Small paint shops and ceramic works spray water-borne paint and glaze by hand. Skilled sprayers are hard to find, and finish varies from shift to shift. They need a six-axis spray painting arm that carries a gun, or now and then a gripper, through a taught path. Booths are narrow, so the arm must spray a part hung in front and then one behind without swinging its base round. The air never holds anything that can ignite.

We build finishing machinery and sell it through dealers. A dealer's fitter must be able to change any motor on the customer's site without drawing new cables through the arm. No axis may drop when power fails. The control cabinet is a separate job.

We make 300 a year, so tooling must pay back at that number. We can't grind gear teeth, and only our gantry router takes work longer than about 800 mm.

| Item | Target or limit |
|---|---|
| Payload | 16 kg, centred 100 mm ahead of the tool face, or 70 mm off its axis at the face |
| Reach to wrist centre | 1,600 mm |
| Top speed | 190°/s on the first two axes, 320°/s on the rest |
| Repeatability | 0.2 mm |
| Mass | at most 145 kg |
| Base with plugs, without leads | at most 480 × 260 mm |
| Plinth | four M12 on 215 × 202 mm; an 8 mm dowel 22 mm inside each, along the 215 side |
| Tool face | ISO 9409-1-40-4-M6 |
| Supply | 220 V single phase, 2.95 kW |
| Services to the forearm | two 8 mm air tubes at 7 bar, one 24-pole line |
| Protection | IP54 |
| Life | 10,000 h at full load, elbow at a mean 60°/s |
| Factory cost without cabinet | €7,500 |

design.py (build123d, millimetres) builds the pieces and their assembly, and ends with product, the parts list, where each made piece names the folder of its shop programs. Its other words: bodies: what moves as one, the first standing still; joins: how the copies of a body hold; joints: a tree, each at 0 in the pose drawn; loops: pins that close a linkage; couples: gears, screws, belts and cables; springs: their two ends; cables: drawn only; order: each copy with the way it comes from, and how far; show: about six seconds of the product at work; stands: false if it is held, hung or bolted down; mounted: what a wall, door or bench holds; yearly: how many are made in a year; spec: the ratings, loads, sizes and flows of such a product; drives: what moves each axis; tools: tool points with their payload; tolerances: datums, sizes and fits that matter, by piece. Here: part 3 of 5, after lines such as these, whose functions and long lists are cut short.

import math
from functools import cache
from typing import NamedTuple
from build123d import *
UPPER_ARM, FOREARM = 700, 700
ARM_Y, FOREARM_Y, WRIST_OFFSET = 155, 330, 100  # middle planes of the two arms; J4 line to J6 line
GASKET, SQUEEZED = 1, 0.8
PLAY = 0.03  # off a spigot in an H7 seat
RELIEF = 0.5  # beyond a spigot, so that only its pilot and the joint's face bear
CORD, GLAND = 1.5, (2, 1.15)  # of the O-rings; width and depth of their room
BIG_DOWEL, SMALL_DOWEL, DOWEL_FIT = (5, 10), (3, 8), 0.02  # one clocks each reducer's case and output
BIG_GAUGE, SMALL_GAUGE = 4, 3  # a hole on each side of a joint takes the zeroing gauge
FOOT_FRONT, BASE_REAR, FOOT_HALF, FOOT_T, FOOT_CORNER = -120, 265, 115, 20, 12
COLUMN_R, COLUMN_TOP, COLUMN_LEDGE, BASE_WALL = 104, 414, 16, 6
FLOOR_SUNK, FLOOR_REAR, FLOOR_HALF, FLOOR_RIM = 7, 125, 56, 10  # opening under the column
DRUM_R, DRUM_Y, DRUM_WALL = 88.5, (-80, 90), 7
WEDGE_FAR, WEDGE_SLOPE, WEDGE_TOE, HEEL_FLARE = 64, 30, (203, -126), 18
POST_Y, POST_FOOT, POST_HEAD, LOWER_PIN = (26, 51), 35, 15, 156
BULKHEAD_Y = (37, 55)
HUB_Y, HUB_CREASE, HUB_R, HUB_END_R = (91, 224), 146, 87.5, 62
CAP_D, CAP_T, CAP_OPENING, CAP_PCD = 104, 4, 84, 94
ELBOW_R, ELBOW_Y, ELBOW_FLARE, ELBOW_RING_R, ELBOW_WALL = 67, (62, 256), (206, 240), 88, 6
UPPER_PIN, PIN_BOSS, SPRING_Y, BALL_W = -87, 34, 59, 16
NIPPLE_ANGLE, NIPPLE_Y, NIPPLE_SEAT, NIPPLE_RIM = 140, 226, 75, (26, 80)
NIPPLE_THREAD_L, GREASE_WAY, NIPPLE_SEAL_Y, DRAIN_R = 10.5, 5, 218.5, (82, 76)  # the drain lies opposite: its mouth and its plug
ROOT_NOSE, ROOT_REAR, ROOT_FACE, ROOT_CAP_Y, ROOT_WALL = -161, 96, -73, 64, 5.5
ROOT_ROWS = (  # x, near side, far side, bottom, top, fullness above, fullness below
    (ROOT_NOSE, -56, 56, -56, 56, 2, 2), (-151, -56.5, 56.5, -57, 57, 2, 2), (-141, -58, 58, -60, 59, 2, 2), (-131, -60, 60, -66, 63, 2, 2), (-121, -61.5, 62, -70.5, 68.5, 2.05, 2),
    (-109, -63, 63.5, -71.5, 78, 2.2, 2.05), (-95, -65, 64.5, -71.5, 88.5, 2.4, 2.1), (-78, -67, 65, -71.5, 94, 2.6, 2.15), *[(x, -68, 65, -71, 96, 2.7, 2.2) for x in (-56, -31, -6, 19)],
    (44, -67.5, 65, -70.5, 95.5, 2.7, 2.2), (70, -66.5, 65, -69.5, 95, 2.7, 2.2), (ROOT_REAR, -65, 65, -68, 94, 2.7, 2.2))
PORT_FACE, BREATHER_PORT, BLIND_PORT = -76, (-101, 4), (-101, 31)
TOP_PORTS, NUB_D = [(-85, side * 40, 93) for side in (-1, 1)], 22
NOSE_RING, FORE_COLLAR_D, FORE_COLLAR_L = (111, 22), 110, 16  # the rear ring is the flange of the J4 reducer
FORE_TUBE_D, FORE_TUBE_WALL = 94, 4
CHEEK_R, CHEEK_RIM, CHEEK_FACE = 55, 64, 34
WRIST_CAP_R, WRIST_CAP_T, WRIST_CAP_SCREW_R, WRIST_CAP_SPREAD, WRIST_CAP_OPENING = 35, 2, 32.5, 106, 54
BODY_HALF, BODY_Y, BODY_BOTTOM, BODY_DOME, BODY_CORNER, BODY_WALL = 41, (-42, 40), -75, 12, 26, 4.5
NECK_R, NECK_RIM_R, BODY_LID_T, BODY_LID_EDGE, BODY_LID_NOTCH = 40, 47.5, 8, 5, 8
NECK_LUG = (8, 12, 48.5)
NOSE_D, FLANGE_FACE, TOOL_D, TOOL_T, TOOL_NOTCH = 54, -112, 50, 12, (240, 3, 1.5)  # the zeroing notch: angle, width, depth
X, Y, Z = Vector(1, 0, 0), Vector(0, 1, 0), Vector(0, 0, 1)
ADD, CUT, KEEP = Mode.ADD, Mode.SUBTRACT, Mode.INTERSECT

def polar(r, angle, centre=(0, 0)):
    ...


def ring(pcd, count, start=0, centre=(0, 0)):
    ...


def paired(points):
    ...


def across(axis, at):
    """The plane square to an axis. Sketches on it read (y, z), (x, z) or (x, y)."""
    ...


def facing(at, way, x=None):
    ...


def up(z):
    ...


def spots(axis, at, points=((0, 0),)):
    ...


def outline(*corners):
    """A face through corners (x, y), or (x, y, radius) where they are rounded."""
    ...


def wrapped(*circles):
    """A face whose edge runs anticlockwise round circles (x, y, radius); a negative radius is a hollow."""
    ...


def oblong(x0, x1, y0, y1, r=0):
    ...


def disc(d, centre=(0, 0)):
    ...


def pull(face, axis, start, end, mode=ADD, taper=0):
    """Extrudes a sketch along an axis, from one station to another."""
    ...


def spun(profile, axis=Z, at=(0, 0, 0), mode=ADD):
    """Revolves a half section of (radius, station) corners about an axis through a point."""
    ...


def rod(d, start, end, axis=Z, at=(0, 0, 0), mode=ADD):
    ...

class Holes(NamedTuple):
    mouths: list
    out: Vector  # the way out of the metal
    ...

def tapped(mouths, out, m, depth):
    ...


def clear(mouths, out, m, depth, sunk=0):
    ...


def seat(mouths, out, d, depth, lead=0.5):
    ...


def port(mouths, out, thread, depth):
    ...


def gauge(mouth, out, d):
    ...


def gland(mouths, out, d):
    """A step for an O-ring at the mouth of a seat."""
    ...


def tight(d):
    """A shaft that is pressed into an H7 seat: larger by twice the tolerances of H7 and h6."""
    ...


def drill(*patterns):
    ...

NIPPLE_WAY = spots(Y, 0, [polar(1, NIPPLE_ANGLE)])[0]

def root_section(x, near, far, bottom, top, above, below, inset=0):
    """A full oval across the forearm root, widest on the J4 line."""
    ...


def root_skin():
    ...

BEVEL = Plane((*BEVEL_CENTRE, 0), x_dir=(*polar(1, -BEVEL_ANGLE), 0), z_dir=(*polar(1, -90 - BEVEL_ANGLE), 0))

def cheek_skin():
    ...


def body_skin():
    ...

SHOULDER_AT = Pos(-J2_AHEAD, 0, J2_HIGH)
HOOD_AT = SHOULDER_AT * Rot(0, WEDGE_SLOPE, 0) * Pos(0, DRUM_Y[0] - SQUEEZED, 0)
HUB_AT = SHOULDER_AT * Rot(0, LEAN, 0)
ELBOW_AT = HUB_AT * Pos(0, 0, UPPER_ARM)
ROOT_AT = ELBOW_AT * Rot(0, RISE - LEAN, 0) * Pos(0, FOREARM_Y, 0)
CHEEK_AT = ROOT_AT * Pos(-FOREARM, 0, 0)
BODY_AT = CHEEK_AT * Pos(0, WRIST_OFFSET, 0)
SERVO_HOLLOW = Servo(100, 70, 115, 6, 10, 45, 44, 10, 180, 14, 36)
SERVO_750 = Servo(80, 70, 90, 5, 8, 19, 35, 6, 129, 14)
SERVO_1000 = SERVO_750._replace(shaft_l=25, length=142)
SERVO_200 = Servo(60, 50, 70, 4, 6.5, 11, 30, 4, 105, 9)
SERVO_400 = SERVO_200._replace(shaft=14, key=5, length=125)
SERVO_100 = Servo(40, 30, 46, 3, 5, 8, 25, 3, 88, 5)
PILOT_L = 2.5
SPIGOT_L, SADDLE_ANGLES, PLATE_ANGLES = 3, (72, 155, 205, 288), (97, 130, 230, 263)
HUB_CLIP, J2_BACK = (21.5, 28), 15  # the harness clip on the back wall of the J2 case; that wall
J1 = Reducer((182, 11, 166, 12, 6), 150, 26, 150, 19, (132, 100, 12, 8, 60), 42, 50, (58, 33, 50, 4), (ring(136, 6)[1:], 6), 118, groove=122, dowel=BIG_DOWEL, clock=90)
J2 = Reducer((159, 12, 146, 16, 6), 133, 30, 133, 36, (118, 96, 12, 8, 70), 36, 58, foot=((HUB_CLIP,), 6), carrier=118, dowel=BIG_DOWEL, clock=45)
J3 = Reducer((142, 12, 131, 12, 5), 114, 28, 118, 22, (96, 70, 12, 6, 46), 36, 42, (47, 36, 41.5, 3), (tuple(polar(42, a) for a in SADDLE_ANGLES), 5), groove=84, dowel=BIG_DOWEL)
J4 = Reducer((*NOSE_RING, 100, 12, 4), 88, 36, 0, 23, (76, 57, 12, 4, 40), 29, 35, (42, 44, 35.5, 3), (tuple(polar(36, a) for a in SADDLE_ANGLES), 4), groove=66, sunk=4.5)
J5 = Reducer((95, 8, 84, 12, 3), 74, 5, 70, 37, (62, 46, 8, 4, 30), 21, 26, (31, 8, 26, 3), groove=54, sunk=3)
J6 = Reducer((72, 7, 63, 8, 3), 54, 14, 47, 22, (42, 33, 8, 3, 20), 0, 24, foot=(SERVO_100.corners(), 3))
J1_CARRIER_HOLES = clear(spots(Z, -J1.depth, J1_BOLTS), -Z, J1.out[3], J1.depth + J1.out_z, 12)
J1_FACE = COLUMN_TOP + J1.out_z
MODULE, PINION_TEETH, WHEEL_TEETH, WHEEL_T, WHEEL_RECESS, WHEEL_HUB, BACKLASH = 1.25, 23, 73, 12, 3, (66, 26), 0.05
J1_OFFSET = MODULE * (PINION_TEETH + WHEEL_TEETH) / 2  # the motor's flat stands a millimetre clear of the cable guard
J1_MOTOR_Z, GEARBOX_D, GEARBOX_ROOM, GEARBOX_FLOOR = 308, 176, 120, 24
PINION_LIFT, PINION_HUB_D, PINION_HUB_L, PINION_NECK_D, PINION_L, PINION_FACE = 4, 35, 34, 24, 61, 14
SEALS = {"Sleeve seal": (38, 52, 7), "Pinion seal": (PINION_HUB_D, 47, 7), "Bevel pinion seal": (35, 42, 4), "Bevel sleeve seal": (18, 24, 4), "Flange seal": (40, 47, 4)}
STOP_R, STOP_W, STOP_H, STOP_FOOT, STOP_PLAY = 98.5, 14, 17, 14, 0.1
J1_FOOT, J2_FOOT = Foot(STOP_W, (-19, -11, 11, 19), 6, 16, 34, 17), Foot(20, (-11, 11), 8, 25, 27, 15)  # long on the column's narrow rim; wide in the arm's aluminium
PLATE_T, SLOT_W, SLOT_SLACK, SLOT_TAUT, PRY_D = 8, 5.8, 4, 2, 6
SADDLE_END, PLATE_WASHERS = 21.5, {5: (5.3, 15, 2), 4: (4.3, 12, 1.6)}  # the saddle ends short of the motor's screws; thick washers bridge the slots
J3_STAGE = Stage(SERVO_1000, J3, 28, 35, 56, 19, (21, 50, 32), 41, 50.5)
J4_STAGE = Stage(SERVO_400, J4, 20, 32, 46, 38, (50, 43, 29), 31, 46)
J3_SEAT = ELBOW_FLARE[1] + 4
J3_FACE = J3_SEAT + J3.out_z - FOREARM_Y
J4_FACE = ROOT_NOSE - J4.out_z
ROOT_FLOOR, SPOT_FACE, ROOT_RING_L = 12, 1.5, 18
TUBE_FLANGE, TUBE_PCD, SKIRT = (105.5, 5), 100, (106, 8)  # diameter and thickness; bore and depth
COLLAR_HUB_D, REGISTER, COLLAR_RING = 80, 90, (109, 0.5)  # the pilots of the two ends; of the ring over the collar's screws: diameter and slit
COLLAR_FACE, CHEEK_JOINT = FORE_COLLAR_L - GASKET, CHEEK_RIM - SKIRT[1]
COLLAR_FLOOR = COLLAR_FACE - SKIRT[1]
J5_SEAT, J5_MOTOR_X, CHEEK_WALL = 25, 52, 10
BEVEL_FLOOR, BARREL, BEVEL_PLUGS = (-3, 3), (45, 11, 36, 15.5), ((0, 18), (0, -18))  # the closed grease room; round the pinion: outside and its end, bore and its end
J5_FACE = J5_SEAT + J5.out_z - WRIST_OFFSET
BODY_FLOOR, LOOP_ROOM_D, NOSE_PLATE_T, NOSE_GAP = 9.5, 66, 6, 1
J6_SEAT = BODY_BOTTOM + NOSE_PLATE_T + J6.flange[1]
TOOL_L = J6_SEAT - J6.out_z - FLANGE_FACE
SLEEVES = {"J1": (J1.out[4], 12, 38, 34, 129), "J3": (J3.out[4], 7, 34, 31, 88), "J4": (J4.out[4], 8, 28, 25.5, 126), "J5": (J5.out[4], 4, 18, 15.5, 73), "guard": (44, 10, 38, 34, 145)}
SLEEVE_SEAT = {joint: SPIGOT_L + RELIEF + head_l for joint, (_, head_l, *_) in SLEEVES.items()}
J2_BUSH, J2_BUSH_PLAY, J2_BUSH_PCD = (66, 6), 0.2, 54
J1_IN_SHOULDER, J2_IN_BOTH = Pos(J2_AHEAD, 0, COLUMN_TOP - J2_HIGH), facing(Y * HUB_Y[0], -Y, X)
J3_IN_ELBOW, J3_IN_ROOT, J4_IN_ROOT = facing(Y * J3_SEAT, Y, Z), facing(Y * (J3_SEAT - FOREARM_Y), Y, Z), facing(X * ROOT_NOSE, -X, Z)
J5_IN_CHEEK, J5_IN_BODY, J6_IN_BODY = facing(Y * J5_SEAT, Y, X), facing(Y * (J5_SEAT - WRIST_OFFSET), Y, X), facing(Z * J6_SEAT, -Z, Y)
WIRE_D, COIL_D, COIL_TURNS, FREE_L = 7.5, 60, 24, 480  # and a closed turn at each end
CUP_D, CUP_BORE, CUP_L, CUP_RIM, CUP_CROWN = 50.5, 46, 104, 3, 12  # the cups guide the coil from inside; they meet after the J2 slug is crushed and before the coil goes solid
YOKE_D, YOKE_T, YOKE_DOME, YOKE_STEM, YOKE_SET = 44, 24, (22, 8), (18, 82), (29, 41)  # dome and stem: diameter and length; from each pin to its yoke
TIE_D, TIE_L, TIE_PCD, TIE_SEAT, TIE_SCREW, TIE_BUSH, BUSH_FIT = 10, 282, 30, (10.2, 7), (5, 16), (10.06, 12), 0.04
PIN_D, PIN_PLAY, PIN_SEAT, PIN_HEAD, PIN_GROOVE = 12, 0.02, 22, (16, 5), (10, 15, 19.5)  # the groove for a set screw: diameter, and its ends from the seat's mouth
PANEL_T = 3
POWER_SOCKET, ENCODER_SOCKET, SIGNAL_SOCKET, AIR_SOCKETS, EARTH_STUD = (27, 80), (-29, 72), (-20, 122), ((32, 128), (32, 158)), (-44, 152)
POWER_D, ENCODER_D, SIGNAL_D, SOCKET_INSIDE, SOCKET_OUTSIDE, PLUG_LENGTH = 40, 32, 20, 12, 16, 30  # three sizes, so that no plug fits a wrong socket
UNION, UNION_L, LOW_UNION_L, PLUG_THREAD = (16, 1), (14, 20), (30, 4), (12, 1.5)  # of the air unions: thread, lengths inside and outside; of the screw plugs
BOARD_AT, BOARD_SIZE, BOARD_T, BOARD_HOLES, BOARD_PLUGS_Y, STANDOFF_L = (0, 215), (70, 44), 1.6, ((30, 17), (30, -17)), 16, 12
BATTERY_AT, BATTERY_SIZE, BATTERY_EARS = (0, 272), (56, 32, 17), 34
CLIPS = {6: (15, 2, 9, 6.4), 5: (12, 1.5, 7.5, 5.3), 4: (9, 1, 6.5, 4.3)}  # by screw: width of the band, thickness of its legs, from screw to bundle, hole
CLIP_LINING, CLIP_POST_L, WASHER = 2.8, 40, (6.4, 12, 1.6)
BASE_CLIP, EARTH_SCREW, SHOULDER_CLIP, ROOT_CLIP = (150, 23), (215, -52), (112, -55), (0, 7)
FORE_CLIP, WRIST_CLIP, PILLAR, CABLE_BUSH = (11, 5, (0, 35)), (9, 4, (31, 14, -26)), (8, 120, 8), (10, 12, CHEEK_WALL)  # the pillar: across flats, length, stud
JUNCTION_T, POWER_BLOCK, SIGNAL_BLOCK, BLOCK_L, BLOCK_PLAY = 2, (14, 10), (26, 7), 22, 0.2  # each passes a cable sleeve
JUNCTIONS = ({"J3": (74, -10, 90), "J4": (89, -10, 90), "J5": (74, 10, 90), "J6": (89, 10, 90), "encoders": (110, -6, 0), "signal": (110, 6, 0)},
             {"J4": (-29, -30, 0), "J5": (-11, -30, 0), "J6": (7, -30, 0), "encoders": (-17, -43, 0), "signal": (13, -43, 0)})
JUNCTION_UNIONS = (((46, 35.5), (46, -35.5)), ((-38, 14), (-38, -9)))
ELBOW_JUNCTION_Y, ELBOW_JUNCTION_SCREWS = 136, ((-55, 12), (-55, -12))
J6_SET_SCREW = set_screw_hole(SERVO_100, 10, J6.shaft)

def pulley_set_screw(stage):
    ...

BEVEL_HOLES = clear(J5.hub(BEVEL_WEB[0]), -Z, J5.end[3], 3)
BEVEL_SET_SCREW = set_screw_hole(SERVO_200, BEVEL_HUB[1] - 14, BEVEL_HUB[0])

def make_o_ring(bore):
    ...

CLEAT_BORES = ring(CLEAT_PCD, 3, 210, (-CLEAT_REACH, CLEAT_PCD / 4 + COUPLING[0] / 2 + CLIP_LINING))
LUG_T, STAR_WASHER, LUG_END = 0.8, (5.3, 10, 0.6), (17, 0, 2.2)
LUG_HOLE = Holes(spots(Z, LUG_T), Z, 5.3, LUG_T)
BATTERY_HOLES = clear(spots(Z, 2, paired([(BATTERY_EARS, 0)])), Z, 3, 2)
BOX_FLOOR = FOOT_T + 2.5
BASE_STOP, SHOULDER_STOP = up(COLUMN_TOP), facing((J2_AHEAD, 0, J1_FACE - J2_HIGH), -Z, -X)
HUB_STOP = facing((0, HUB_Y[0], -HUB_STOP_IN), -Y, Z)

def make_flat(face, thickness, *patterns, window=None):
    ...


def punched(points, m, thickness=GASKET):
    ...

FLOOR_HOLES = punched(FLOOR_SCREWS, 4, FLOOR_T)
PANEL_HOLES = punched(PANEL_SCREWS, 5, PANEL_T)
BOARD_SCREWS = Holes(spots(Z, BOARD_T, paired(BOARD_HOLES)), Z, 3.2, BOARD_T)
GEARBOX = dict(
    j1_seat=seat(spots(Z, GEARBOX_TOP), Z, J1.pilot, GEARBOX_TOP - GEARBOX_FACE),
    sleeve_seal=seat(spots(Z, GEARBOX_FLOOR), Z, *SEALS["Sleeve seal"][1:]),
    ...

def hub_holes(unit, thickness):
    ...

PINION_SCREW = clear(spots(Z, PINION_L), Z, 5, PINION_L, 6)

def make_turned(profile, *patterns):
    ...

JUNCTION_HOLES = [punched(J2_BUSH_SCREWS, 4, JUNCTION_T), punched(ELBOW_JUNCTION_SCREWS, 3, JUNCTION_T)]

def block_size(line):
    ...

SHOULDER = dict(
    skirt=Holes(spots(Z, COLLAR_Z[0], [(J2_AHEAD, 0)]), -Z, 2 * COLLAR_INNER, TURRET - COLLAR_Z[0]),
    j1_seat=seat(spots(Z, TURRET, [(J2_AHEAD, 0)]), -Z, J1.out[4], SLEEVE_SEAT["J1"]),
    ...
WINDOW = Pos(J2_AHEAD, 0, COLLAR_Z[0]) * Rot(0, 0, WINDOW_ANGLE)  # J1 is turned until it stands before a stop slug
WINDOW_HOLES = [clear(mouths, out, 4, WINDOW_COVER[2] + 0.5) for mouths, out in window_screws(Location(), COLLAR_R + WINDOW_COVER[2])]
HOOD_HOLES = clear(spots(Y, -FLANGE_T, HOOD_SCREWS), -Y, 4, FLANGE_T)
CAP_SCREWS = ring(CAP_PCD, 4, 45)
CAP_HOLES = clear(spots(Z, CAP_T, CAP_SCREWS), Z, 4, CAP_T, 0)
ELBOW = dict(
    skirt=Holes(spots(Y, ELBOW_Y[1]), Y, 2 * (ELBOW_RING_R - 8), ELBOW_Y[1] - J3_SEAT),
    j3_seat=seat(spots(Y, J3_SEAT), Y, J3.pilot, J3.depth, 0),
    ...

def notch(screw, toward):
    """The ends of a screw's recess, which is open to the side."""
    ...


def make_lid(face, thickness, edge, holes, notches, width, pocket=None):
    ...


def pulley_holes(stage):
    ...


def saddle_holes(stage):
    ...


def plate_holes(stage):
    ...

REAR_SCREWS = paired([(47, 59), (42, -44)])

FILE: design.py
ROOT = dict(
    ring=Holes(spots(Y, PORT_FACE), -Y, 2 * ELBOW_RING_R + 4, ROOT_FACE - PORT_FACE),
    recess=Holes(spots(Y, ROOT_FACE), -Y, 2 * (ELBOW_RING_R - 12), J3_FACE - ROOT_FACE),
    j3_seat=seat(spots(Y, J3_FACE), -Y, J3.out[4], SLEEVE_SEAT["J3"]),
    j3_screws=clear(J3.face(Y, J3_FACE + ROOT_FLOOR + 6), Y, J3.out[3], ROOT_FLOOR + 6, 6),
    cap=tapped(spots(Y, ROOT_CAP_Y + 2, CAP_SCREWS), Y, 4, 8.5),
    j3_dowel=J3.pin_seat(J3_IN_ROOT, True),
    j3_gauge=gauge((0, ROOT_FACE + 5, ELBOW_RING_R - 1), Z, BIG_GAUGE),
    j4_seat=seat(spots(X, ROOT_NOSE), -X, J4.pilot, ROOT_RING_L + 1, 0),
    gland=gland(spots(X, ROOT_NOSE), -X, J4.pilot),
    j4_screws=tapped(J4.rim(X, ROOT_NOSE), -X, J4.flange[4], 9),
    j4_dowel=J4.pin_seat(J4_IN_ROOT),
    j4_gauge=gauge((ROOT_NOSE + 14, 58, 0), Y, SMALL_GAUGE),
    rear=tapped(spots(X, ROOT_REAR, REAR_SCREWS), X, 4, 8),
    breather=port(spots(Y, PORT_FACE, [BREATHER_PORT]), -Y, UNION, 28),
    plug=port(spots(Y, PORT_FACE, [BLIND_PORT]), -Y, PLUG_THREAD, 28),
    port_faces=Holes([Vector(p) + Z * 4 for p in TOP_PORTS], Z, 24, 4),
    top_ports=port([Vector(p) for p in TOP_PORTS], Z, UNION, LOW_UNION_L[0] + 2))


@cache
def root_room():
    wall, ring_end = J3_FACE + ROOT_FLOOR + SPOT_FACE, ROOT_NOSE + ROOT_RING_L
    with BuildPart() as room:
        loft([root_section(*row, inset=ROOT_WALL) for row in ROOT_ROWS])
        pull(oblong(-100, 100, -100, 100), X, ROOT_NOSE - 1, ring_end, CUT)
        spun([(0, ROOT_FACE), (ELBOW_RING_R - 4, ROOT_FACE), (ELBOW_RING_R - 10, J3_FACE + ROOT_WALL), (53, J3_FACE + ROOT_WALL), (50, wall), (0, wall)], Y, mode=CUT)
        for x, z in CAP_SCREWS:
            spun([(0, 51), (6, 51, 3), (7.5, ROOT_CAP_Y), (0, ROOT_CAP_Y)], Y, (x, 0, z), CUT)
        for x, y, z in TOP_PORTS:
            rod(UNION[0] + 8, z - LOW_UNION_L[0] + 1, z + 6, Z, (x, y, 0), CUT)
        for y, z in REAR_SCREWS:
            spun([(0, ROOT_REAR - 16), (7.5, ROOT_REAR - 16, 3), (7.5, ROOT_REAR + 1), (0, ROOT_REAR + 1)], X, (0, y, z), CUT)
        rod(J4.pilot - 5, ROOT_NOSE, ring_end + 1, X)
        rod(J3.out[4] - 6, ROOT_FACE, wall + 1, Y)
        rod(CAP_OPENING, 20, ROOT_CAP_Y + 2, Y)
    return room.part


def make_forearm_root():
    with BuildPart() as root:
        add(root_skin())
        add(root_room(), mode=CUT)
        drill(*ROOT.values())
    return root.part


REAR_T, OUTLET = PANEL_T, (30, 24)
REAR_STUD = seat(spots(Z, REAR_T, [ROOT_CLIP]), Z, 6, REAR_T, 0)
REAR_HOLES = punched(REAR_SCREWS, 4, REAR_T)


def rear_outline(inset=0):
    return across(X, ROOT_REAR).to_local_coords(root_section(*ROOT_ROWS[-1], inset=inset))


def make_root_cover():
    """With the signal outlet."""
    return make_flat(rear_outline(), REAR_T, REAR_HOLES, REAR_STUD, Holes(spots(Z, REAR_T, [OUTLET]), Z, SIGNAL_D + 0.4, REAR_T))


def make_root_cover_gasket():
    return make_flat(rear_outline(), GASKET, punched(REAR_SCREWS, 4), window=rear_outline(15))


# The collar stays on J4, and the tube is bolted to it from outside
COLLAR_HUB_R, COLLAR_WAY_R, COLLAR_R_OUT = (COLLAR_HUB_D - PLAY) / 2, SLEEVES["J4"][3] / 2 + 2.25, FORE_COLLAR_D / 2
COLLAR_PROFILE = [(J4.out[4] / 2 + 0.5, 0), (COLLAR_R_OUT - 0.4, 0), (COLLAR_R_OUT, 0.4), (COLLAR_R_OUT, COLLAR_FACE - 0.4), (COLLAR_R_OUT - 0.4, COLLAR_FACE),
                  (COLLAR_WAY_R, COLLAR_FACE), (COLLAR_WAY_R, SLEEVE_SEAT["J4"]), (J4.out[4] / 2, SLEEVE_SEAT["J4"]), (J4.out[4] / 2, 0.5)]
COLLAR_GROOVE = [(COLLAR_HUB_R - 0.6, COLLAR_FACE), (COLLAR_HUB_R, COLLAR_FACE - 0.6), (COLLAR_HUB_R, COLLAR_FLOOR), (SKIRT[0] / 2, COLLAR_FLOOR), (SKIRT[0] / 2, COLLAR_FACE)]
COLLAR_SCREWS, COLLAR_DOWEL = ring(TUBE_PCD, 12, 15), (TUBE_PCD / 2, 0)
WRIST_SCREWS, WRIST_DOWEL = [polar(TUBE_PCD / 2, a) for a in range(45, 316, 30)], (-TUBE_PCD / 2, 0)  # from the far side, where J5 leaves no room for them
COLLAR = dict(screws=clear(J4.face(Z, COLLAR_FACE), Z, J4.out[3], COLLAR_FACE, 3.5),
              dowel=J4.pin_seat(up(-J4.out_z), True),
              threads=Holes(spots(Z, COLLAR_FLOOR, COLLAR_SCREWS), Z, 3, COLLAR_FLOOR, "through"),
              tube_dowel=seat(spots(Z, COLLAR_FLOOR, [COLLAR_DOWEL]), Z, SMALL_DOWEL[0], SMALL_DOWEL[1] / 2 + 1, 0),
              gauge=gauge((0, COLLAR_R_OUT, COLLAR_FLOOR / 2), Y, SMALL_GAUGE))


def make_forearm_collar():
    with BuildPart() as collar:
        spun(COLLAR_PROFILE)
        spun(COLLAR_GROOVE, mode=CUT)
        drill(*COLLAR.values())
    return collar.part


def make_collar_ring():
    """Self-adhesive, and slit on the far side; it keeps spray out of the collar's screws, and peels off."""
    d, slit = COLLAR_RING
    return make_flat(disc(d), GASKET, window=disc(FORE_TUBE_D + 0.2) + oblong(-slit / 2, slit / 2, 0, d))


FORE_TUBE_L, FORE_BORE_R, TUBE_FLANGE_R = FOREARM - CHEEK_JOINT + J4_FACE - COLLAR_FLOOR, FORE_TUBE_D / 2 - FORE_TUBE_WALL, TUBE_FLANGE[0] / 2
REGISTER_R, FORE_TUBE_TIP, FORE_TUBE_THROAT = (REGISTER - PLAY) / 2, FORE_TUBE_L + CHEEK_JOINT - J5_MOTOR_X - RELIEF, (12, 28)  # the wall thickens toward the collar's pilot
FORE_TUBE_OUTSIDE = [(TUBE_FLANGE_R - 0.4, 0), (TUBE_FLANGE_R, 0.4), (TUBE_FLANGE_R, TUBE_FLANGE[1]), (FORE_TUBE_D / 2, TUBE_FLANGE[1]),
                     (FORE_TUBE_D / 2, FORE_TUBE_L - TUBE_FLANGE[1]), (TUBE_FLANGE_R, FORE_TUBE_L - TUBE_FLANGE[1]), (TUBE_FLANGE_R, FORE_TUBE_L - 0.4), (TUBE_FLANGE_R - 0.4, FORE_TUBE_L),
                     (REGISTER_R, FORE_TUBE_L), (REGISTER_R, FORE_TUBE_TIP - 0.5), (REGISTER_R - 0.5, FORE_TUBE_TIP)]
FORE_TUBE_PILOT = [(COLLAR_HUB_D / 2 + GLAND[0], 0), (COLLAR_HUB_D / 2 + GLAND[0], GLAND[1]), (COLLAR_HUB_D / 2, GLAND[1]), (COLLAR_HUB_D / 2, FORE_TUBE_THROAT[0])]
FORE_TUBE = dict(collar=clear(spots(Z, TUBE_FLANGE[1], COLLAR_SCREWS), Z, 3, TUBE_FLANGE[1]),
                 wrist=clear(spots(Z, FORE_TUBE_L - TUBE_FLANGE[1], [p[::-1] for p in WRIST_SCREWS]), -Z, 3, TUBE_FLANGE[1]),
                 collar_dowel=seat(spots(Z, 0, [COLLAR_DOWEL]), -Z, SMALL_DOWEL[0], TUBE_FLANGE[1], 0),
                 wrist_dowel=seat(spots(Z, FORE_TUBE_L, [WRIST_DOWEL[::-1]]), Z, SMALL_DOWEL[0], TUBE_FLANGE[1], 0))


def make_forearm_tube():
    """Origin on the collar's joint face, the wrist toward +z."""
    return make_turned([*FORE_TUBE_OUTSIDE, (FORE_BORE_R, FORE_TUBE_TIP), (FORE_BORE_R, FORE_TUBE_THROAT[1]), *FORE_TUBE_PILOT[::-1]], *FORE_TUBE.values())


# ---- Wrist
WRIST_CAP_SCREWS = [polar(WRIST_CAP_SCREW_R, a) for a in (0, WRIST_CAP_SPREAD, -WRIST_CAP_SPREAD)]
CHEEK_WAY = (-36.5, 0)  # the J6 cables pass through a bush and behind the cap, outside the grease room; they are threaded by their small motor plugs

CHEEK = dict(
    recess=Holes(spots(Y, CHEEK_R), Y, J5.flange[0] + 1.5, CHEEK_R - J5_SEAT),
    j5_seat=seat(spots(Y, J5_SEAT), Y, J5.pilot, J5.depth + 1, 0),
    j5_gland=gland(spots(Y, J5_SEAT), Y, J5.pilot),
    j5_screws=tapped(J5.rim(Y, J5_SEAT), Y, J5.flange[4], 8),
    j5_dowel=J5.pin_seat(J5_IN_CHEEK),
    sleeve=Holes(spots(Y, BEVEL_FLOOR[1]), Y, SLEEVES["J5"][2] + 2, BEVEL_FLOOR[1] - BEVEL_FLOOR[0]),
    sleeve_seal=seat(spots(Y, BEVEL_FLOOR[1]), Y, *SEALS["Bevel sleeve seal"][1:], 0),
    grease=Holes(spots(Y, BEVEL_FLOOR[1], BEVEL_PLUGS), Y, 6, BEVEL_FLOOR[1] - BEVEL_FLOOR[0], "through"),
    gauge=gauge((0, CHEEK_FACE - 5, -CHEEK_R), -Z, SMALL_GAUGE),
    skirt=Holes(spots(X, CHEEK_RIM), X, *SKIRT, lead=0.3),
    register=seat(spots(X, CHEEK_JOINT), X, REGISTER, CHEEK_JOINT - J5_MOTOR_X, 0),
    gland=gland(spots(X, CHEEK_JOINT), X, REGISTER),
    screws=tapped(spots(X, CHEEK_JOINT, WRIST_SCREWS), X, 3, 8),
    dowel=seat(spots(X, CHEEK_JOINT, [WRIST_DOWEL]), X, SMALL_DOWEL[0], SMALL_DOWEL[1] / 2 + 1, 0),
    pilot=seat(spots(X, J5_MOTOR_X), X, SERVO_200.pilot, PILOT_L + 0.2, 0.3),
    pinion_seal=seat(spots(X, J5_MOTOR_X - PILOT_L - 0.2), X, SEALS["Bevel pinion seal"][1], SEALS["Bevel pinion seal"][2] + 0.7, 0.3),
    pinion=Holes(spots(X, J5_MOTOR_X - PILOT_L - 0.2), X, BARREL[2], J5_MOTOR_X - PILOT_L - 0.2 - BARREL[3]),
    motor=tapped(spots(X, J5_MOTOR_X, SERVO_200.corners()), X, SERVO_200.m, 6.7),
    way=seat(spots(X, J5_MOTOR_X, [CHEEK_WAY]), X, CABLE_BUSH[1], CHEEK_WALL + 10, 0),
    pillar=tapped(spots(X, J5_MOTOR_X, [FORE_CLIP[2]]), X, FORE_CLIP[1], PILLAR[2] + 1.5),
    cap=tapped([BEVEL.from_local_coords(p) for p in WRIST_CAP_SCREWS], BEVEL.z_dir, 3, 6))


@cache
def cheek_room():
    """Two rooms: the cables' behind the cap, and the gears' behind the reducer."""
    with BuildPart() as room:
        rod(J5.pilot - 5, -CHEEK_R, 0, Y)
        rod(2 * CHEEK_R - 22, 0, J5_MOTOR_X - CHEEK_WALL, X)
        pull(oblong(-CHEEK_R, CHEEK_R, -CHEEK_R, CHEEK_R), Y, BEVEL_FLOOR[0], CHEEK_R, CUT)
        split(bisect_by=BEVEL.offset(-10), keep=Keep.BOTTOM)
        rod(WRIST_CAP_OPENING, -14, 0, BEVEL.z_dir, BEVEL.origin)
        spun([(0, BARREL[1]), (BARREL[0] / 2, BARREL[1], 5), (BARREL[0] / 2, J5_MOTOR_X), (0, J5_MOTOR_X)], X, mode=CUT)
        rod(J5.pilot - 5, BEVEL_FLOOR[1], J5_SEAT + 3, Y)
        rod(J5.flange[0] - 3.5, J5_SEAT + 2.5, CHEEK_R, Y)
        rod(BARREL[2] - 5, BARREL[3] + 2.5, J5_MOTOR_X + 3, X)
        rod(REGISTER - 5, J5_MOTOR_X + 2.5, CHEEK_RIM, X)
        rod(SKIRT[0] - 5, CHEEK_JOINT + 2.5, CHEEK_RIM, X)
    return room.part


def make_wrist_cheek():
    with BuildPart() as cheek:
        add(cheek_skin())
        add(cheek_room(), mode=CUT)
        rod(2 * J5_MOTOR_X - 3, CHEEK_FACE, CHEEK_R + 1, Y, mode=CUT)
        drill(*CHEEK.values())
    return cheek.part


WRIST_CAP_HOLES = punched(WRIST_CAP_SCREWS, 3, WRIST_CAP_T)


def wrist_cap_outline():
    with BuildSketch() as cap:
        Circle(WRIST_CAP_R)
        with Locations(*WRIST_CAP_SCREWS):
            Circle(4.2)
    return cap.sketch.faces()[0]


def make_wrist_cap():
    return make_flat(wrist_cap_outline(), WRIST_CAP_T, WRIST_CAP_HOLES)


def make_wrist_cap_gasket():
    return make_flat(wrist_cap_outline(), GASKET, punched(WRIST_CAP_SCREWS, 3), window=disc(WRIST_CAP_OPENING))


BODY_LID_SCREWS = paired([(BODY_HALF - 5, BODY_BOTTOM + 8), polar(BODY_HALF - 5, 35, (0, BODY_DOME))])
BODY_LEDGE = J6_SEAT + 11
BODY = dict(
    neck=Holes(spots(Y, CHEEK_FACE + 1 - WRIST_OFFSET), -Y, J5.upper + 2, J5_FACE + WRIST_OFFSET - CHEEK_FACE - 1),
    j5_seat=seat(spots(Y, J5_FACE), -Y, J5.out[4], SLEEVE_SEAT["J5"]),
    loop_face=Holes(spots(Y, J5_FACE + BODY_FLOOR + 3), Y, LOOP_ROOM_D, 3),  # the J6 cables' slack turn lies on it, over the sunk screws
    j5_screws=clear(J5.face(Y, J5_FACE + BODY_FLOOR), Y, J5.out[3], BODY_FLOOR, 4.5),
    clip=tapped([Vector(WRIST_CLIP[2])], Y, WRIST_CLIP[1], 8.5),
    j5_dowel=J5.pin_seat(J5_IN_BODY, True),
    j5_gauge=gauge((0, CHEEK_FACE + 1 + NECK_LUG[1] / 2 - WRIST_OFFSET, -NECK_LUG[2]), -Z, SMALL_GAUGE),
    recess=seat(spots(Z, BODY_BOTTOM), -Z, J6.flange[0] + 1, J6_SEAT - BODY_BOTTOM, 0.3),
    j6_seat=seat(spots(Z, J6_SEAT), -Z, J6.pilot, 12),
    j6_screws=tapped(J6.rim(Z, J6_SEAT), -Z, J6.flange[4], 7.8),
    j6_dowel=J6.pin_seat(J6_IN_BODY),
    j6_gauge=gauge((BODY_HALF - 5, 25, BODY_BOTTOM), -Z, SMALL_GAUGE),
    lid=tapped(spots(Y, BODY_Y[1], BODY_LID_SCREWS), Y, 3, 7))


def body_outline(inset=0, bottom=BODY_BOTTOM, corner=0):
    """The wrist body seen along J5."""
    r = BODY_HALF - inset
    return wrapped((0, BODY_DOME, r), (corner - r, bottom + corner, corner), (r - corner, bottom + corner, corner))


@cache
def body_room():
    near, r, (x, y, z) = J5_FACE + BODY_FLOOR - 0.5, BODY_HALF - BODY_WALL, WRIST_CLIP[2]
    with BuildPart() as room:
        pull(outline((-r, near, 9), (r, near, 9), (r, BODY_Y[1]), (-r, BODY_Y[1])), Z, BODY_LEDGE, BODY_DOME)
        revolve(across(Z, BODY_DOME) * outline((0, near), (r, near, 9), (r, BODY_Y[1]), (0, BODY_Y[1])), Axis((0, 0, BODY_DOME), -Y), 180)
        pull(wrapped((x, z, 4.5), (x + 8, z, 5.5)), Y, y - 14, y, CUT)
        rod(LOOP_ROOM_D - 4, near, near + 2.5, Y, mode=CUT)
        for x, z in BODY_LID_SCREWS[2:]:
            spun([(0, BODY_Y[1] - 14), (4.5, BODY_Y[1] - 14, 2), (4.5, BODY_Y[1] + 1), (0, BODY_Y[1] + 1)], Y, (x, 0, z), CUT)
        rod(J6.pilot - 5, BODY_BOTTOM, BODY_LEDGE + 1)
        rod(J6.flange[0] - 4, BODY_BOTTOM, J6_SEAT - 2.5)
        rod(J5.out[4] - 5, J5_FACE - 3, near + 4, Y)
        rod(J5.upper - 3, CHEEK_FACE + 1 - WRIST_OFFSET, J5_FACE - 2.5, Y)
    return room.part


def make_wrist_body():
    with BuildPart() as body:
        add(body_skin())
        add(body_room(), mode=CUT)
        drill(*BODY.values())
    return body.part


BODY_LID_FLAT = [(x, -z) for x, z in BODY_LID_SCREWS]  # the cover is seen from +y, where z runs down
BODY_LID_HOLES = punched(BODY_LID_FLAT, 3, 3)
BODY_LID_NOTCHES = [notch((x, z), (0 if z > 0 else -35) if x > 0 else (180 if z > 0 else 215)) for x, z in BODY_LID_FLAT]


def body_lid_outline(inset=0, bottom=BODY_BOTTOM):
    return Rot(0, 0, 180) * body_outline(inset, bottom, 5.5)


def make_wrist_cover():
    return make_lid(body_lid_outline(), BODY_LID_T, BODY_LID_EDGE, BODY_LID_HOLES, BODY_LID_NOTCHES, BODY_LID_NOTCH)


def make_wrist_cover_gasket():
    return make_flat(body_lid_outline(), GASKET, punched(BODY_LID_FLAT, 3), window=body_lid_outline(10, BODY_LEDGE))


NOSE_L = J6_SEAT - J6.flange[1] - FLANGE_FACE - TOOL_T - NOSE_GAP
NOSE_RIM_R, NOSE_RIB_R = tight(J6.flange[0] + 1) / 2, J6.upper / 2 - 2
NOSE_RIB = (J6.out_z - J6.flange[1] + 5, NOSE_L - SEALS["Flange seal"][2])  # the seal stops on it, and a puller grips behind it
NOSE_RELIEF = (J6.flange[2] / 2 + 3.25, 3.5)  # all round, over the heads of the J6 case screws
NOSE_PROFILE = [(NOSE_RELIEF[0], 0), (NOSE_RIM_R - 0.4, 0), (NOSE_RIM_R, 0.4), (NOSE_RIM_R, NOSE_PLATE_T), (NOSE_D / 2, NOSE_PLATE_T), (NOSE_D / 2, NOSE_L - 3), (NOSE_D / 2 - 1, NOSE_L - 3),
                (NOSE_D / 2 - 1, NOSE_L), (J6.upper / 2 + 0.3, NOSE_L), (J6.upper / 2, NOSE_L - 0.3), (J6.upper / 2, NOSE_RIB[1]), (NOSE_RIB_R, NOSE_RIB[1]),
                (NOSE_RIB_R, NOSE_RIB[0]), (J6.upper / 2, NOSE_RIB[0]), (J6.upper / 2, NOSE_RELIEF[1] + 0.3), (J6.upper / 2 + 0.3, NOSE_RELIEF[1]), NOSE_RELIEF]


def make_wrist_nose():
    return make_turned(NOSE_PROFILE)


# ISO 9409-1-40-4-M6: rim 50 h8, recess 25 H7, four M6 and a 6 H7 pin hole on 40
TOOL_RECESS, TOOL_PCD, TOOL_BORE = (25, 4), 40, (12, 12)
TOOL_STEM = SEALS["Flange seal"][0]
TOOL_PROFILE = [(0, SPIGOT_L + 0.5), (J6.out[4] / 2, SPIGOT_L + 0.5), (J6.out[4] / 2, 0.3), (J6.out[4] / 2 + 0.3, 0), (TOOL_STEM / 2 - 0.5, 0), (TOOL_STEM / 2, 1), (TOOL_STEM / 2, TOOL_L - TOOL_T),
                (TOOL_D / 2, TOOL_L - TOOL_T), (TOOL_D / 2, TOOL_L - 0.5), (TOOL_D / 2 - 0.5, TOOL_L), (TOOL_RECESS[0] / 2, TOOL_L), (TOOL_RECESS[0] / 2, TOOL_L - TOOL_RECESS[1]), (0, TOOL_L - TOOL_RECESS[1])]
TOOL = dict(centre=Holes(spots(Z, TOOL_L - TOOL_RECESS[1]), Z, *TOOL_BORE),
            screws=clear(J6.face(Z, TOOL_L), Z, J6.out[3], TOOL_L, 3.5),
            dowel=J6.pin_seat(up(-J6.out_z), True),
            threads=tapped(spots(Z, TOOL_L, ring(TOOL_PCD, 4, 45)), Z, 6, 7.5),
            pin=seat(spots(Z, TOOL_L, [(TOOL_PCD / 2, 0)]), Z, 6, 7, 0))


def make_tool_flange():
    angle, width, depth = TOOL_NOTCH
    with BuildPart() as flange:
        spun(TOOL_PROFILE)
        pull(wrapped(*[(*polar(r, angle), width / 2) for r in (TOOL_D / 2 - depth + width / 2, TOOL_D)]), Z, TOOL_L - TOOL_T, TOOL_L, CUT)
        drill(*TOOL.values())
    return flange.part


# ---- Balance spring: z runs from the lower pin to the upper
LOWER_EYE = (SHOULDER_AT * Pos(0, SPRING_Y, LOWER_PIN)).position
UPPER_EYE = (ELBOW_AT * Pos(0, SPRING_Y, UPPER_PIN)).position
EYE_SPAN = (UPPER_EYE - LOWER_EYE).length
DRAW_L = YOKE_T + TIE_L - 2 * TIE_SEAT[1] + CUP_L  # from a yoke to the seat that it pulls on
COIL_L = round(sum(YOKE_SET) + 2 * DRAW_L - EYE_SPAN, 2)


def make_balance_spring():
    """As fitted; it is wound to FREE_L. The ground tips of its closed turns are left off."""
    pitch = (COIL_L - 2 * WIRE_D) / COIL_TURNS
    stretches = ((0.5, WIRE_D, WIRE_D / 2, 180), (COIL_TURNS, pitch, WIRE_D, 0), (0.5, WIRE_D, COIL_L - WIRE_D, 0))  # turns, pitch, height and angle of the start
    with BuildPart() as spring:
        for turns, rise, z, angle in stretches:
            path = Rot(0, 0, angle) * Helix(rise, turns * rise, COIL_D / 2, center=(0, 0, z), mode=Mode.PRIVATE)
            sweep(Rot(0, 0, angle) * (Plane.XZ * disc(WIRE_D, (COIL_D / 2, z))), path, is_frenet=True)
    return spring.part


PIN_PROFILE = [(0, 0), (PIN_HEAD[0] / 2 - 0.8, 0), (PIN_HEAD[0] / 2, 0.8), (PIN_HEAD[0] / 2, PIN_HEAD[1])]
PIN_PROFILE += [(d / 2, PIN_HEAD[1] + BALL_W + z) for d, z in (
    (PIN_D - PIN_PLAY, -BALL_W), (PIN_D - PIN_PLAY, PIN_GROOVE[1]), PIN_GROOVE[:2], PIN_GROOVE[::2], (PIN_D - PIN_PLAY, PIN_GROOVE[2]), (PIN_D - PIN_PLAY, PIN_SEAT - 1), (PIN_D - 1, PIN_SEAT - 0.5), (0, PIN_SEAT - 0.5))]
PIN_PULLER = tapped(spots(Z, 0), -Z, 5, 6)


@cache
def make_spring_pin():
    """Its plain shank bears the bending, 100 MPa at the most, and its seat 40 MPa; the thread in its head is for a puller."""
    return make_turned(PIN_PROFILE, PIN_PULLER)


TIES, TIE_WEB = ring(TIE_PCD, 2), CUP_CROWN - TIE_SEAT[1]
YOKE_PROFILE = [(0, 0), (YOKE_DOME[0] / 2, 0), (YOKE_D / 2, YOKE_DOME[1]), (YOKE_D / 2, YOKE_T - 1.5), (YOKE_D / 2 - 1.5, YOKE_T), (YOKE_STEM[0] / 2, YOKE_T),
                (YOKE_STEM[0] / 2, YOKE_STEM[1] - 0.5), (YOKE_STEM[0] / 2 - 0.5, YOKE_STEM[1]), (0, YOKE_STEM[1])]
YOKE = dict(thread=tapped(spots(Z, 0), -Z, 12, 29), ties=Holes(spots(Z, YOKE_T, TIES), Z, *TIE_SEAT),
            screws=clear(spots(Z, 0, TIES), -Z, TIE_SCREW[0], YOKE_T - TIE_SEAT[1], YOKE_T - CUP_CROWN))


@cache
def make_spring_yoke():
    """Origin under its lock nut. Off the arm its stem stands on the near cup, so that the spring keeps its preload and is pinned with the arm upright."""
    return make_turned(YOKE_PROFILE, *YOKE.values())


CUP_RIM_R = (COIL_D + WIRE_D) / 2
CUP_PROFILE = [(0, CUP_L - CUP_CROWN), (CUP_BORE / 2, CUP_L - CUP_CROWN), (CUP_BORE / 2, 1 - CUP_RIM), (CUP_BORE / 2 + 1, -CUP_RIM), (CUP_RIM_R - 2, -CUP_RIM), (CUP_RIM_R, 2 - CUP_RIM),
               (CUP_RIM_R, -0.4), (CUP_RIM_R - 0.4, 0), (CUP_D / 2, 0), (CUP_D / 2, CUP_L - 6), (CUP_D / 2 - 1.5, CUP_L), (0, CUP_L)]
CUP = dict(ties=Holes(spots(Z, CUP_L, TIES), Z, *TIE_SEAT), screws=clear(spots(Z, CUP_L - CUP_CROWN, TIES), -Z, TIE_SCREW[0], TIE_WEB),
           bushes=seat(spots(Z, CUP_L, ring(TIE_PCD, 2, 90)), Z, TIE_BUSH[1], CUP_CROWN, 0.3))


@cache
def make_spring_cup():
    """Origin on the coil's seat. Its own two tie rods are screwed to its crown, and the other two slide in bushes there."""
    return make_turned(CUP_PROFILE, *CUP.values())


TIE_PROFILE = [(0, 0), (TIE_D / 2 - 0.5, 0), (TIE_D / 2, 0.5), (TIE_D / 2, TIE_L - 0.5), (TIE_D / 2 - 0.5, TIE_L), (0, TIE_L)]
TIE_THREADS = [tapped(spots(Z, z), out, TIE_SCREW[0], TIE_SCREW[1] - TIE_WEB + 2) for z, out in ((0, -Z), (TIE_L, Z))]


@cache
def make_tie_rod():
    return make_turned(TIE_PROFILE, *TIE_THREADS)


# ---- Where each piece stands
FLIP, ON_GASKET, UNDER_COVER = Rot(180, 0, 0), up(SQUEEZED), up((SQUEEZED - GASKET) / 2)
J1_AT, GEARBOX_AT = up(COLUMN_TOP), up(J1_MOTOR_Z)
J1_MOTOR_AT = GEARBOX_AT * Pos(J1_OFFSET, 0, 0)
CENTRE_GEAR_AT, PINION_AT = J1_AT * up(WHEEL_RECESS - J1.end[1] - WHEEL_HUB[1]), J1_MOTOR_AT * up(PINION_LIFT)
GUARD_AT, WINDOW_AT = GEARBOX_AT * up(SLEEVES["guard"][1]) * FLIP, SHOULDER_AT * WINDOW
WINDOW_SCREWS_AT = [WINDOW_AT * facing(holes.mouths[0], holes.out) for holes in WINDOW_HOLES]
STOPS_AT = [BASE_STOP, SHOULDER_AT * SHOULDER_STOP, HUB_AT * HUB_STOP]
SLUGS_AT = [at * Rot(0, 0, side * foot.meet) * facing((STOP_R, -side * foot.gap, STOP_H - STOP_W / 2 - 0.5), Y * side, X)
            for at, foot in zip(STOPS_AT[::2], (J1_FOOT, J2_FOOT)) for side in (1, -1)]
PADS_AT = [at * up(foot.slug_l) for at, foot in zip(SLUGS_AT, (J1_FOOT, J1_FOOT, J2_FOOT, J2_FOOT))]
J2_CARRIER_AT, J2_CASE_AT = SHOULDER_AT * J2_IN_BOTH, HUB_AT * J2_IN_BOTH
J2_MOTOR_AT = SHOULDER_AT * Rot(0, WEDGE_SLOPE, 0) * facing(Y * BULKHEAD_Y[0], Y, X)
J3_AT, J3_OUTPUT_AT, J4_AT = ELBOW_AT * J3_IN_ELBOW, ROOT_AT * J3_IN_ROOT, ROOT_AT * J4_IN_ROOT
J3_SADDLE_AT, J4_SADDLE_AT = (at * up(-stage.unit.depth - stage.saddle[0]) for at, stage in ((J3_AT, J3_STAGE), (J4_AT, J4_STAGE)))
J3_PLATE_AT, J4_PLATE_AT = J3_SADDLE_AT * up(-PLATE_T), J4_SADDLE_AT * up(-PLATE_T)
J3_PULLEY_AT, J4_PULLEY_AT = J3_PLATE_AT * up(J3_STAGE.start), J4_PLATE_AT * up(J4_STAGE.start)
J3_MOTOR_AT, J4_MOTOR_AT = J3_PLATE_AT * Pos(J3_STAGE.offset, 0, 0) * Rot(0, 0, 180), J4_PLATE_AT * Pos(J4_STAGE.offset, 0, 0) * Rot(0, 0, -90)
COLLAR_AT = J4_AT * up(J4.out_z)
FORE_TUBE_AT = COLLAR_AT * up(COLLAR_FLOOR)
J5_AT, J5_MOTOR_AT = CHEEK_AT * J5_IN_CHEEK, CHEEK_AT * facing(X * J5_MOTOR_X, -X, -Z)
BEVEL_GEAR_AT, BEVEL_PINION_AT = J5_AT * up(-J5_SEAT), CHEEK_AT * facing((0, 0, 0), X, -Z)
J6_AT = BODY_AT * J6_IN_BODY
J6_MOTOR_AT, NOSE_AT, TOOL_AT = J6_AT * up(-J6.depth), J6_AT * up(J6.flange[1]), J6_AT * up(J6.out_z)
FOOT_EYE_AT = facing(LOWER_EYE, UPPER_EYE - LOWER_EYE, Y.cross(UPPER_EYE - LOWER_EYE))
HEAD_EYE_AT = FOOT_EYE_AT * up(EYE_SPAN) * Rot(0, 180, 0)
EYES_AT = [FOOT_EYE_AT, HEAD_EYE_AT]
YOKES_AT = [eye * up(z) * Rot(0, 0, turn) for eye, z, turn in zip(EYES_AT, YOKE_SET, (0, 90))]
CUPS_AT = [at * up(DRAW_L) * FLIP for at in YOKES_AT]
TIES_AT = [at * Pos(*p, YOKE_T - TIE_SEAT[1]) for at in YOKES_AT for p in TIES]
TIE_BUSHES_AT = [at * Pos(p) * FLIP for at in CUPS_AT for p in CUP["bushes"].mouths]
PINS_AT = [facing(eye - toward * (BALL_W / 2 + PIN_HEAD[1]), toward) for eye, toward in ((LOWER_EYE, -Y), (UPPER_EYE, Y))]
GREASE_PLUGS_AT = [SHOULDER_AT * Pos(SHOULDER["j1_vent"].mouths[0]), *[CHEEK_AT * facing(p, -Y) for p in spots(Y, BEVEL_FLOOR[0], BEVEL_PLUGS)],
                   ELBOW_AT * facing(Y * NIPPLE_Y - NIPPLE_WAY * DRAIN_R[1], -NIPPLE_WAY)]
# The faces that covers close
PANEL_FACE, HOOD_FACE = facing(X * BASE_REAR, X, Y), HOOD_AT * facing(Y * SQUEEZED, -Y, X)
CAP_FACES = [HUB_AT * facing(Y * HUB_Y[1], Y, X), ROOT_AT * facing(Y * (ROOT_CAP_Y + 2), Y, X)]
LID_FACE, REAR_FACE = ELBOW_AT * facing(Y * ELBOW_Y[0], -Y, X), ROOT_AT * facing(X * ROOT_REAR, X, Y)
BEVEL_CAP_FACE, BODY_FACE = CHEEK_AT * BEVEL.location, BODY_AT * facing(Y * BODY_Y[1], Y, X)
FLOOR_FACE = facing(Z * FLOOR_SUNK, -Z, X)
FLOOR_AT, PANEL_AT, REAR_AT = (face * ON_GASKET for face in (FLOOR_FACE, PANEL_FACE, REAR_FACE))
BOARD_PLACE, BATTERY_PLACE = (PANEL_AT * Pos(*at, PANEL_T - STANDOFF_L) * Rot(0, 180, 0) for at in (BOARD_AT, BATTERY_AT))
POWER_AT, ENCODER_AT = (PANEL_AT * Pos(*at, PANEL_T) for at in (POWER_SOCKET, ENCODER_SOCKET))
SIGNALS_AT = [PANEL_AT * Pos(*SIGNAL_SOCKET, PANEL_T), REAR_AT * Pos(*OUTLET, REAR_T)]
INLETS_AT, EARTH_AT = [PANEL_AT * Pos(*at, PANEL_T) for at in AIR_SOCKETS], PANEL_AT * Pos(*EARTH_STUD, 0) * FLIP * Rot(0, 0, 90)
OUTLETS_AT, BREATHER_AT = [ROOT_AT * Pos(*at) for at in TOP_PORTS], ROOT_AT * facing(ROOT["breather"].mouths[0], -Y)
PLUGS_AT = [ELBOW_AT * facing(ELBOW["plug"].mouths[0], NIPPLE_WAY), ROOT_AT * facing(ROOT["plug"].mouths[0], -Y, X), *[GEARBOX_AT * facing(p, -Z) for p in GEARBOX["grease"].mouths]]
STAR_WASHERS_AT = [EARTH_AT, Pos(*EARTH_SCREW, BOX_FLOOR) * Rot(0, 0, 180)]
LUGS_AT = [EARTH_AT * up(STAR_WASHER[2]) * Rot(0, 0, -90), EARTH_AT * up(STAR_WASHER[2] + LUG_T), STAR_WASHERS_AT[1] * up(STAR_WASHER[2])]
CLIP_POSTS_AT = [facing((*BASE_CLIP, BOX_FLOOR), Z, Y), SHOULDER_AT * facing(spots(Y, WEDGE_FAR - DRUM_WALL, [SHOULDER_CLIP])[0], -Y, (0.2, 0, 1)), J2_CASE_AT * facing((*HUB_CLIP, -J2.depth), -Z, X)]
CLIPS_AT = [at * up(CLIP_POST_L) for at in CLIP_POSTS_AT] + [REAR_AT * facing((*ROOT_CLIP, 0), -Z, Y)]
COUPLINGS_AT = [CLIPS_AT[3] * Pos(p) for p in spots(Y, 0, CLEAT_BORES)]
CLIP_TOP = CLIPS[6][1] + WASHER[2]
PILLAR_AT, CABLE_BUSH_AT = (CHEEK_AT * facing(CHEEK[name].mouths[0], X, Z) for name in ("pillar", "way"))
FORE_CLIP_AT, WRIST_CLIP_AT = PILLAR_AT * up(PILLAR[1]), BODY_AT * facing(WRIST_CLIP[2], Y, X)
J2_BUSH_AT = J2_MOTOR_AT * up(-SERVO_HOLLOW.length) * FLIP
JUNCTIONS_AT = [J2_BUSH_AT * up(J2_BUSH[1]), ELBOW_AT * facing(Y * ELBOW_JUNCTION_Y, -Y, X)]
BLOCKS_AT = [{line: at * Location((x, y, JUNCTION_T), (0, 0, turn)) for line, (x, y, turn) in blocks.items()} for at, blocks in zip(JUNCTIONS_AT, JUNCTIONS)]
UNIONS_AT = [[at * Pos(*p, JUNCTION_T) for p in places] for at, places in zip(JUNCTIONS_AT, JUNCTION_UNIONS)]
BULKHEADS_AT = [(at, PANEL_T) for at in INLETS_AT] + [(at, JUNCTION_T) for pair in UNIONS_AT for at in pair]  # the air unions, and the plate that each clamps
BLOCKS = {name: [(k, at) for k, blocks in enumerate(BLOCKS_AT) for line, at in blocks.items() if block_size(line) == size]  # for each copy its plate and place
          for name, size in (("Power connector", POWER_BLOCK), ("Signal connector", SIGNAL_BLOCK))}
O_RINGS = {  # bore, then for each copy its body and the face that closes its room
    "J1 output O-ring": (J1.groove, ("shoulder", up(J1_FACE) * FLIP)),
    "J2 spigot O-ring": (J2.out[4], ("shoulder", J2_CARRIER_AT * up(J2.out_z))),
    "J2 case O-ring": (J2.pilot, ("upper arm", J2_CASE_AT * FLIP)),
    "J3 case O-ring": (J3.pilot, ("upper arm", J3_AT * FLIP)),
    "J3 seat O-ring": (J3.pilot, ("upper arm", J3_AT * up(NIPPLE_SEAL_Y + (GLAND[0] + GLAND[1]) / 2 - J3_SEAT) * FLIP)),
    "J3 output O-ring": (J3.groove, ("forearm root", J3_AT * up(J3.out_z) * FLIP)),
    "J4 case O-ring": (J4.pilot, ("forearm root", J4_AT * FLIP)),
    "J4 output O-ring": (J4.groove, ("forearm", COLLAR_AT * FLIP)),
    "Collar O-ring": (COLLAR_HUB_D, ("forearm", FORE_TUBE_AT)),
    "Wrist case O-ring": (J5.pilot, ("forearm", J5_AT * FLIP)),
    "Wrist output O-ring": (J5.groove, ("wrist", J5_AT * up(J5.out_z) * FLIP)),
    "Cheek O-ring": (REGISTER, ("forearm", FORE_TUBE_AT * up(FORE_TUBE_L)))}


def o_rings(name):
    bore, *places = O_RINGS[name]
    return [face * up(GLAND[1] / 2) * make_o_ring(bore) for _, face in places]


def sleeve_at(reducer, unit, joint):
    return reducer * up(unit.out_z + SLEEVE_SEAT[joint]) * FLIP


def dowel_at(place, unit, output=False):
    at = unit.pin(output)
    return place * facing(at, -Z if output else Z, (at.X, at.Y, 0)) * up(-unit.dowel[1] / 2)


DOWELS = {  # for each copy, the piece that it is pressed into and its place
    "Big dowel": [("Base", dowel_at(J1_AT, J1)), ("Shoulder", dowel_at(J1_AT, J1, True)), ("Shoulder", dowel_at(J2_CARRIER_AT, J2, True)),
                  ("Upper arm", dowel_at(J2_CASE_AT, J2)), ("Upper arm", dowel_at(J3_AT, J3)), ("Forearm root", dowel_at(J3_OUTPUT_AT, J3, True))],
    "Small dowel": [("Forearm root", dowel_at(J4_AT, J4)), ("Forearm collar", dowel_at(J4_AT, J4, True)),
                    ("Forearm collar", FORE_TUBE_AT * Pos(*COLLAR_DOWEL) * up(-SMALL_DOWEL[1] / 2)),
                    ("Wrist cheek", CHEEK_AT * facing(CHEEK["dowel"].mouths[0], X, Y) * up(-SMALL_DOWEL[1] / 2)), ("Wrist cheek", dowel_at(J5_AT, J5)),
                    ("Wrist body", dowel_at(J5_AT, J5, True)), ("Wrist body", dowel_at(J6_AT, J6)), ("Tool flange", dowel_at(J6_AT, J6, True))]}


def set_screw_at(piece, holes):
    """Its tip is a millimetre short of the hole's end."""
    return piece * facing(holes.mouths[0] + holes.out * (7 - holes.depth), holes.out)

SET_SCREWS_AT = [set_screw_at(J3_MOTOR_AT, pulley_set_screw(J3_STAGE)), set_screw_at(J4_MOTOR_AT, pulley_set_screw(J4_STAGE)),
                 set_screw_at(BEVEL_PINION_AT, BEVEL_SET_SCREW), set_screw_at(J6_MOTOR_AT, J6_SET_SCREW),
                 set_screw_at(SHOULDER_AT, SHOULDER["pin_lock"]), set_screw_at(ELBOW_AT, ELBOW["pin_lock"])]
PLATE_WASHERS_AT = {axis: [plate * facing(p, -Z) for p in plate_holes(stage).mouths] for axis, plate, stage in (("J3", J3_PLATE_AT, J3_STAGE), ("J4", J4_PLATE_AT, J4_STAGE))}

SCREWS = {  # body, thread, length, the piece that the heads bear on, its holes
    "J1 case screw": ("base", 6, 25, J1_AT, J1.flange_holes),
    "J1 output screw": ("shoulder", 8, 45, J1_AT, J1_CARRIER_HOLES),
    "Centre gear screw": ("J1 input", 4, 30, CENTRE_GEAR_AT, hub_holes(J1, WHEEL_HUB[1])),
    "Gear housing screw": ("base", 6, 80, GEARBOX_AT, GEARBOX["screws"]),
    "Pinion screw": ("J1 rotor", 5, 35, PINION_AT, PINION_SCREW),
    "J1 motor screw": ("base", 5, 16, J1_MOTOR_AT, SERVO_750.holes),
    "Base stop screw": ("base", J1_FOOT.m, J1_FOOT.screw_l, STOPS_AT[0], J1_FOOT.holes),
    "Shoulder stop screw": ("shoulder", J1_FOOT.m, J1_FOOT.screw_l, STOPS_AT[1], J1_FOOT.holes),
    "Hub stop screw": ("upper arm", J2_FOOT.m, J2_FOOT.screw_l, STOPS_AT[2], J2_FOOT.holes),
    "J2 case screw": ("upper arm", 6, 25, J2_CASE_AT, J2.flange_holes),
    "J2 carrier screw": ("shoulder", 8, 25, SHOULDER_AT, SHOULDER["j2_screws"]),
    "J2 motor screw": ("shoulder", 6, 20, J2_MOTOR_AT, SERVO_HOLLOW.holes),
    "Shoulder junction screw": ("shoulder", 4, 14, JUNCTIONS_AT[0], JUNCTION_HOLES[0]),
    "Elbow junction screw": ("upper arm", 3, 8, JUNCTIONS_AT[1], JUNCTION_HOLES[1]),
    "Foot yoke screw": ("spring foot", *TIE_SCREW, YOKES_AT[0], YOKE["screws"]),
    "Head yoke screw": ("spring head", *TIE_SCREW, YOKES_AT[1], YOKE["screws"]),
    "Upper cup screw": ("spring foot", *TIE_SCREW, CUPS_AT[0], CUP["screws"]),
    "Lower cup screw": ("spring head", *TIE_SCREW, CUPS_AT[1], CUP["screws"]),
    "J3 case screw": ("upper arm", 5, 20, J3_AT, J3.flange_holes),
    "J3 output screw": ("forearm root", 6, 25, ROOT_AT, ROOT["j3_screws"]),
    "J3 pulley screw": ("J3 input", 3, 16, J3_PULLEY_AT, pulley_holes(J3_STAGE)),
    "J3 saddle screw": ("upper arm", 5, 25, J3_SADDLE_AT, saddle_holes(J3_STAGE)["screws"]),
    "J3 plate screw": ("upper arm", 5, 20, J3_PLATE_AT * up(-PLATE_WASHERS[5][2]), plate_holes(J3_STAGE)),
    "J3 motor screw": ("upper arm", 5, 16, J3_MOTOR_AT, SERVO_1000.holes),
    "J4 case screw": ("forearm root", 4, 25, J4_AT, J4.flange_holes),
    "J4 output screw": ("forearm", 4, 20, COLLAR_AT, COLLAR["screws"]),
    "Collar screw": ("forearm", 3, 12, FORE_TUBE_AT, FORE_TUBE["collar"]),
    "J4 pulley screw": ("J4 input", 3, 35, J4_PULLEY_AT, pulley_holes(J4_STAGE)),
    "J4 saddle screw": ("forearm root", 4, 30, J4_SADDLE_AT, saddle_holes(J4_STAGE)["screws"]),
    "J4 plate screw": ("forearm root", 4, 16, J4_PLATE_AT * up(-PLATE_WASHERS[4][2]), plate_holes(J4_STAGE)),
    "J4 motor screw": ("forearm root", 4, 14, J4_MOTOR_AT, SERVO_400.holes),
    "Wrist screw": ("forearm", 3, 12, FORE_TUBE_AT, FORE_TUBE["wrist"]),
    "J5 case screw": ("forearm", 3, 12, J5_AT, J5.flange_holes),
    "J5 output screw": ("wrist", 4, 12, BODY_AT, BODY["j5_screws"]),
    "Forearm clip screw": ("forearm", FORE_CLIP[1], 10, FORE_CLIP_AT, punched([(0, 0)], FORE_CLIP[1], CLIPS[FORE_CLIP[1]][1])),
    "Wrist clip screw": ("wrist", WRIST_CLIP[1], 8, WRIST_CLIP_AT, punched([(0, 0)], WRIST_CLIP[1], CLIPS[WRIST_CLIP[1]][1])),
    "Bevel gear screw": ("J5 input", 3, 8, BEVEL_GEAR_AT, BEVEL_HOLES),
    "J5 motor screw": ("forearm", 4, 12, J5_MOTOR_AT, SERVO_200.holes),
    "J6 case screw": ("wrist", 3, 12, J6_AT, J6.flange_holes),
    "J6 output screw": ("flange", 3, 30, TOOL_AT, TOOL["screws"]),
    "J6 motor screw": ("wrist", 3, 10, J6_MOTOR_AT, SERVO_100.holes),
    "Floor plate screw": ("base", 4, 8, FLOOR_AT, FLOOR_HOLES),
    "Connector plate screw": ("base", 5, 12, PANEL_AT, PANEL_HOLES),
    "Earth screw": ("base", 5, 12, LUGS_AT[2], LUG_HOLE),
    "Board screw": ("base", 3, 8, BOARD_PLACE, BOARD_SCREWS),
    "Battery screw": ("base", 3, 8, BATTERY_PLACE, BATTERY_HOLES),
    "Motor cover screw": ("shoulder", 4, 12, HOOD_AT, HOOD_HOLES),
    "Hub cap screw": ("upper arm", 4, 12, CAP_FACES[0] * ON_GASKET, CAP_HOLES),
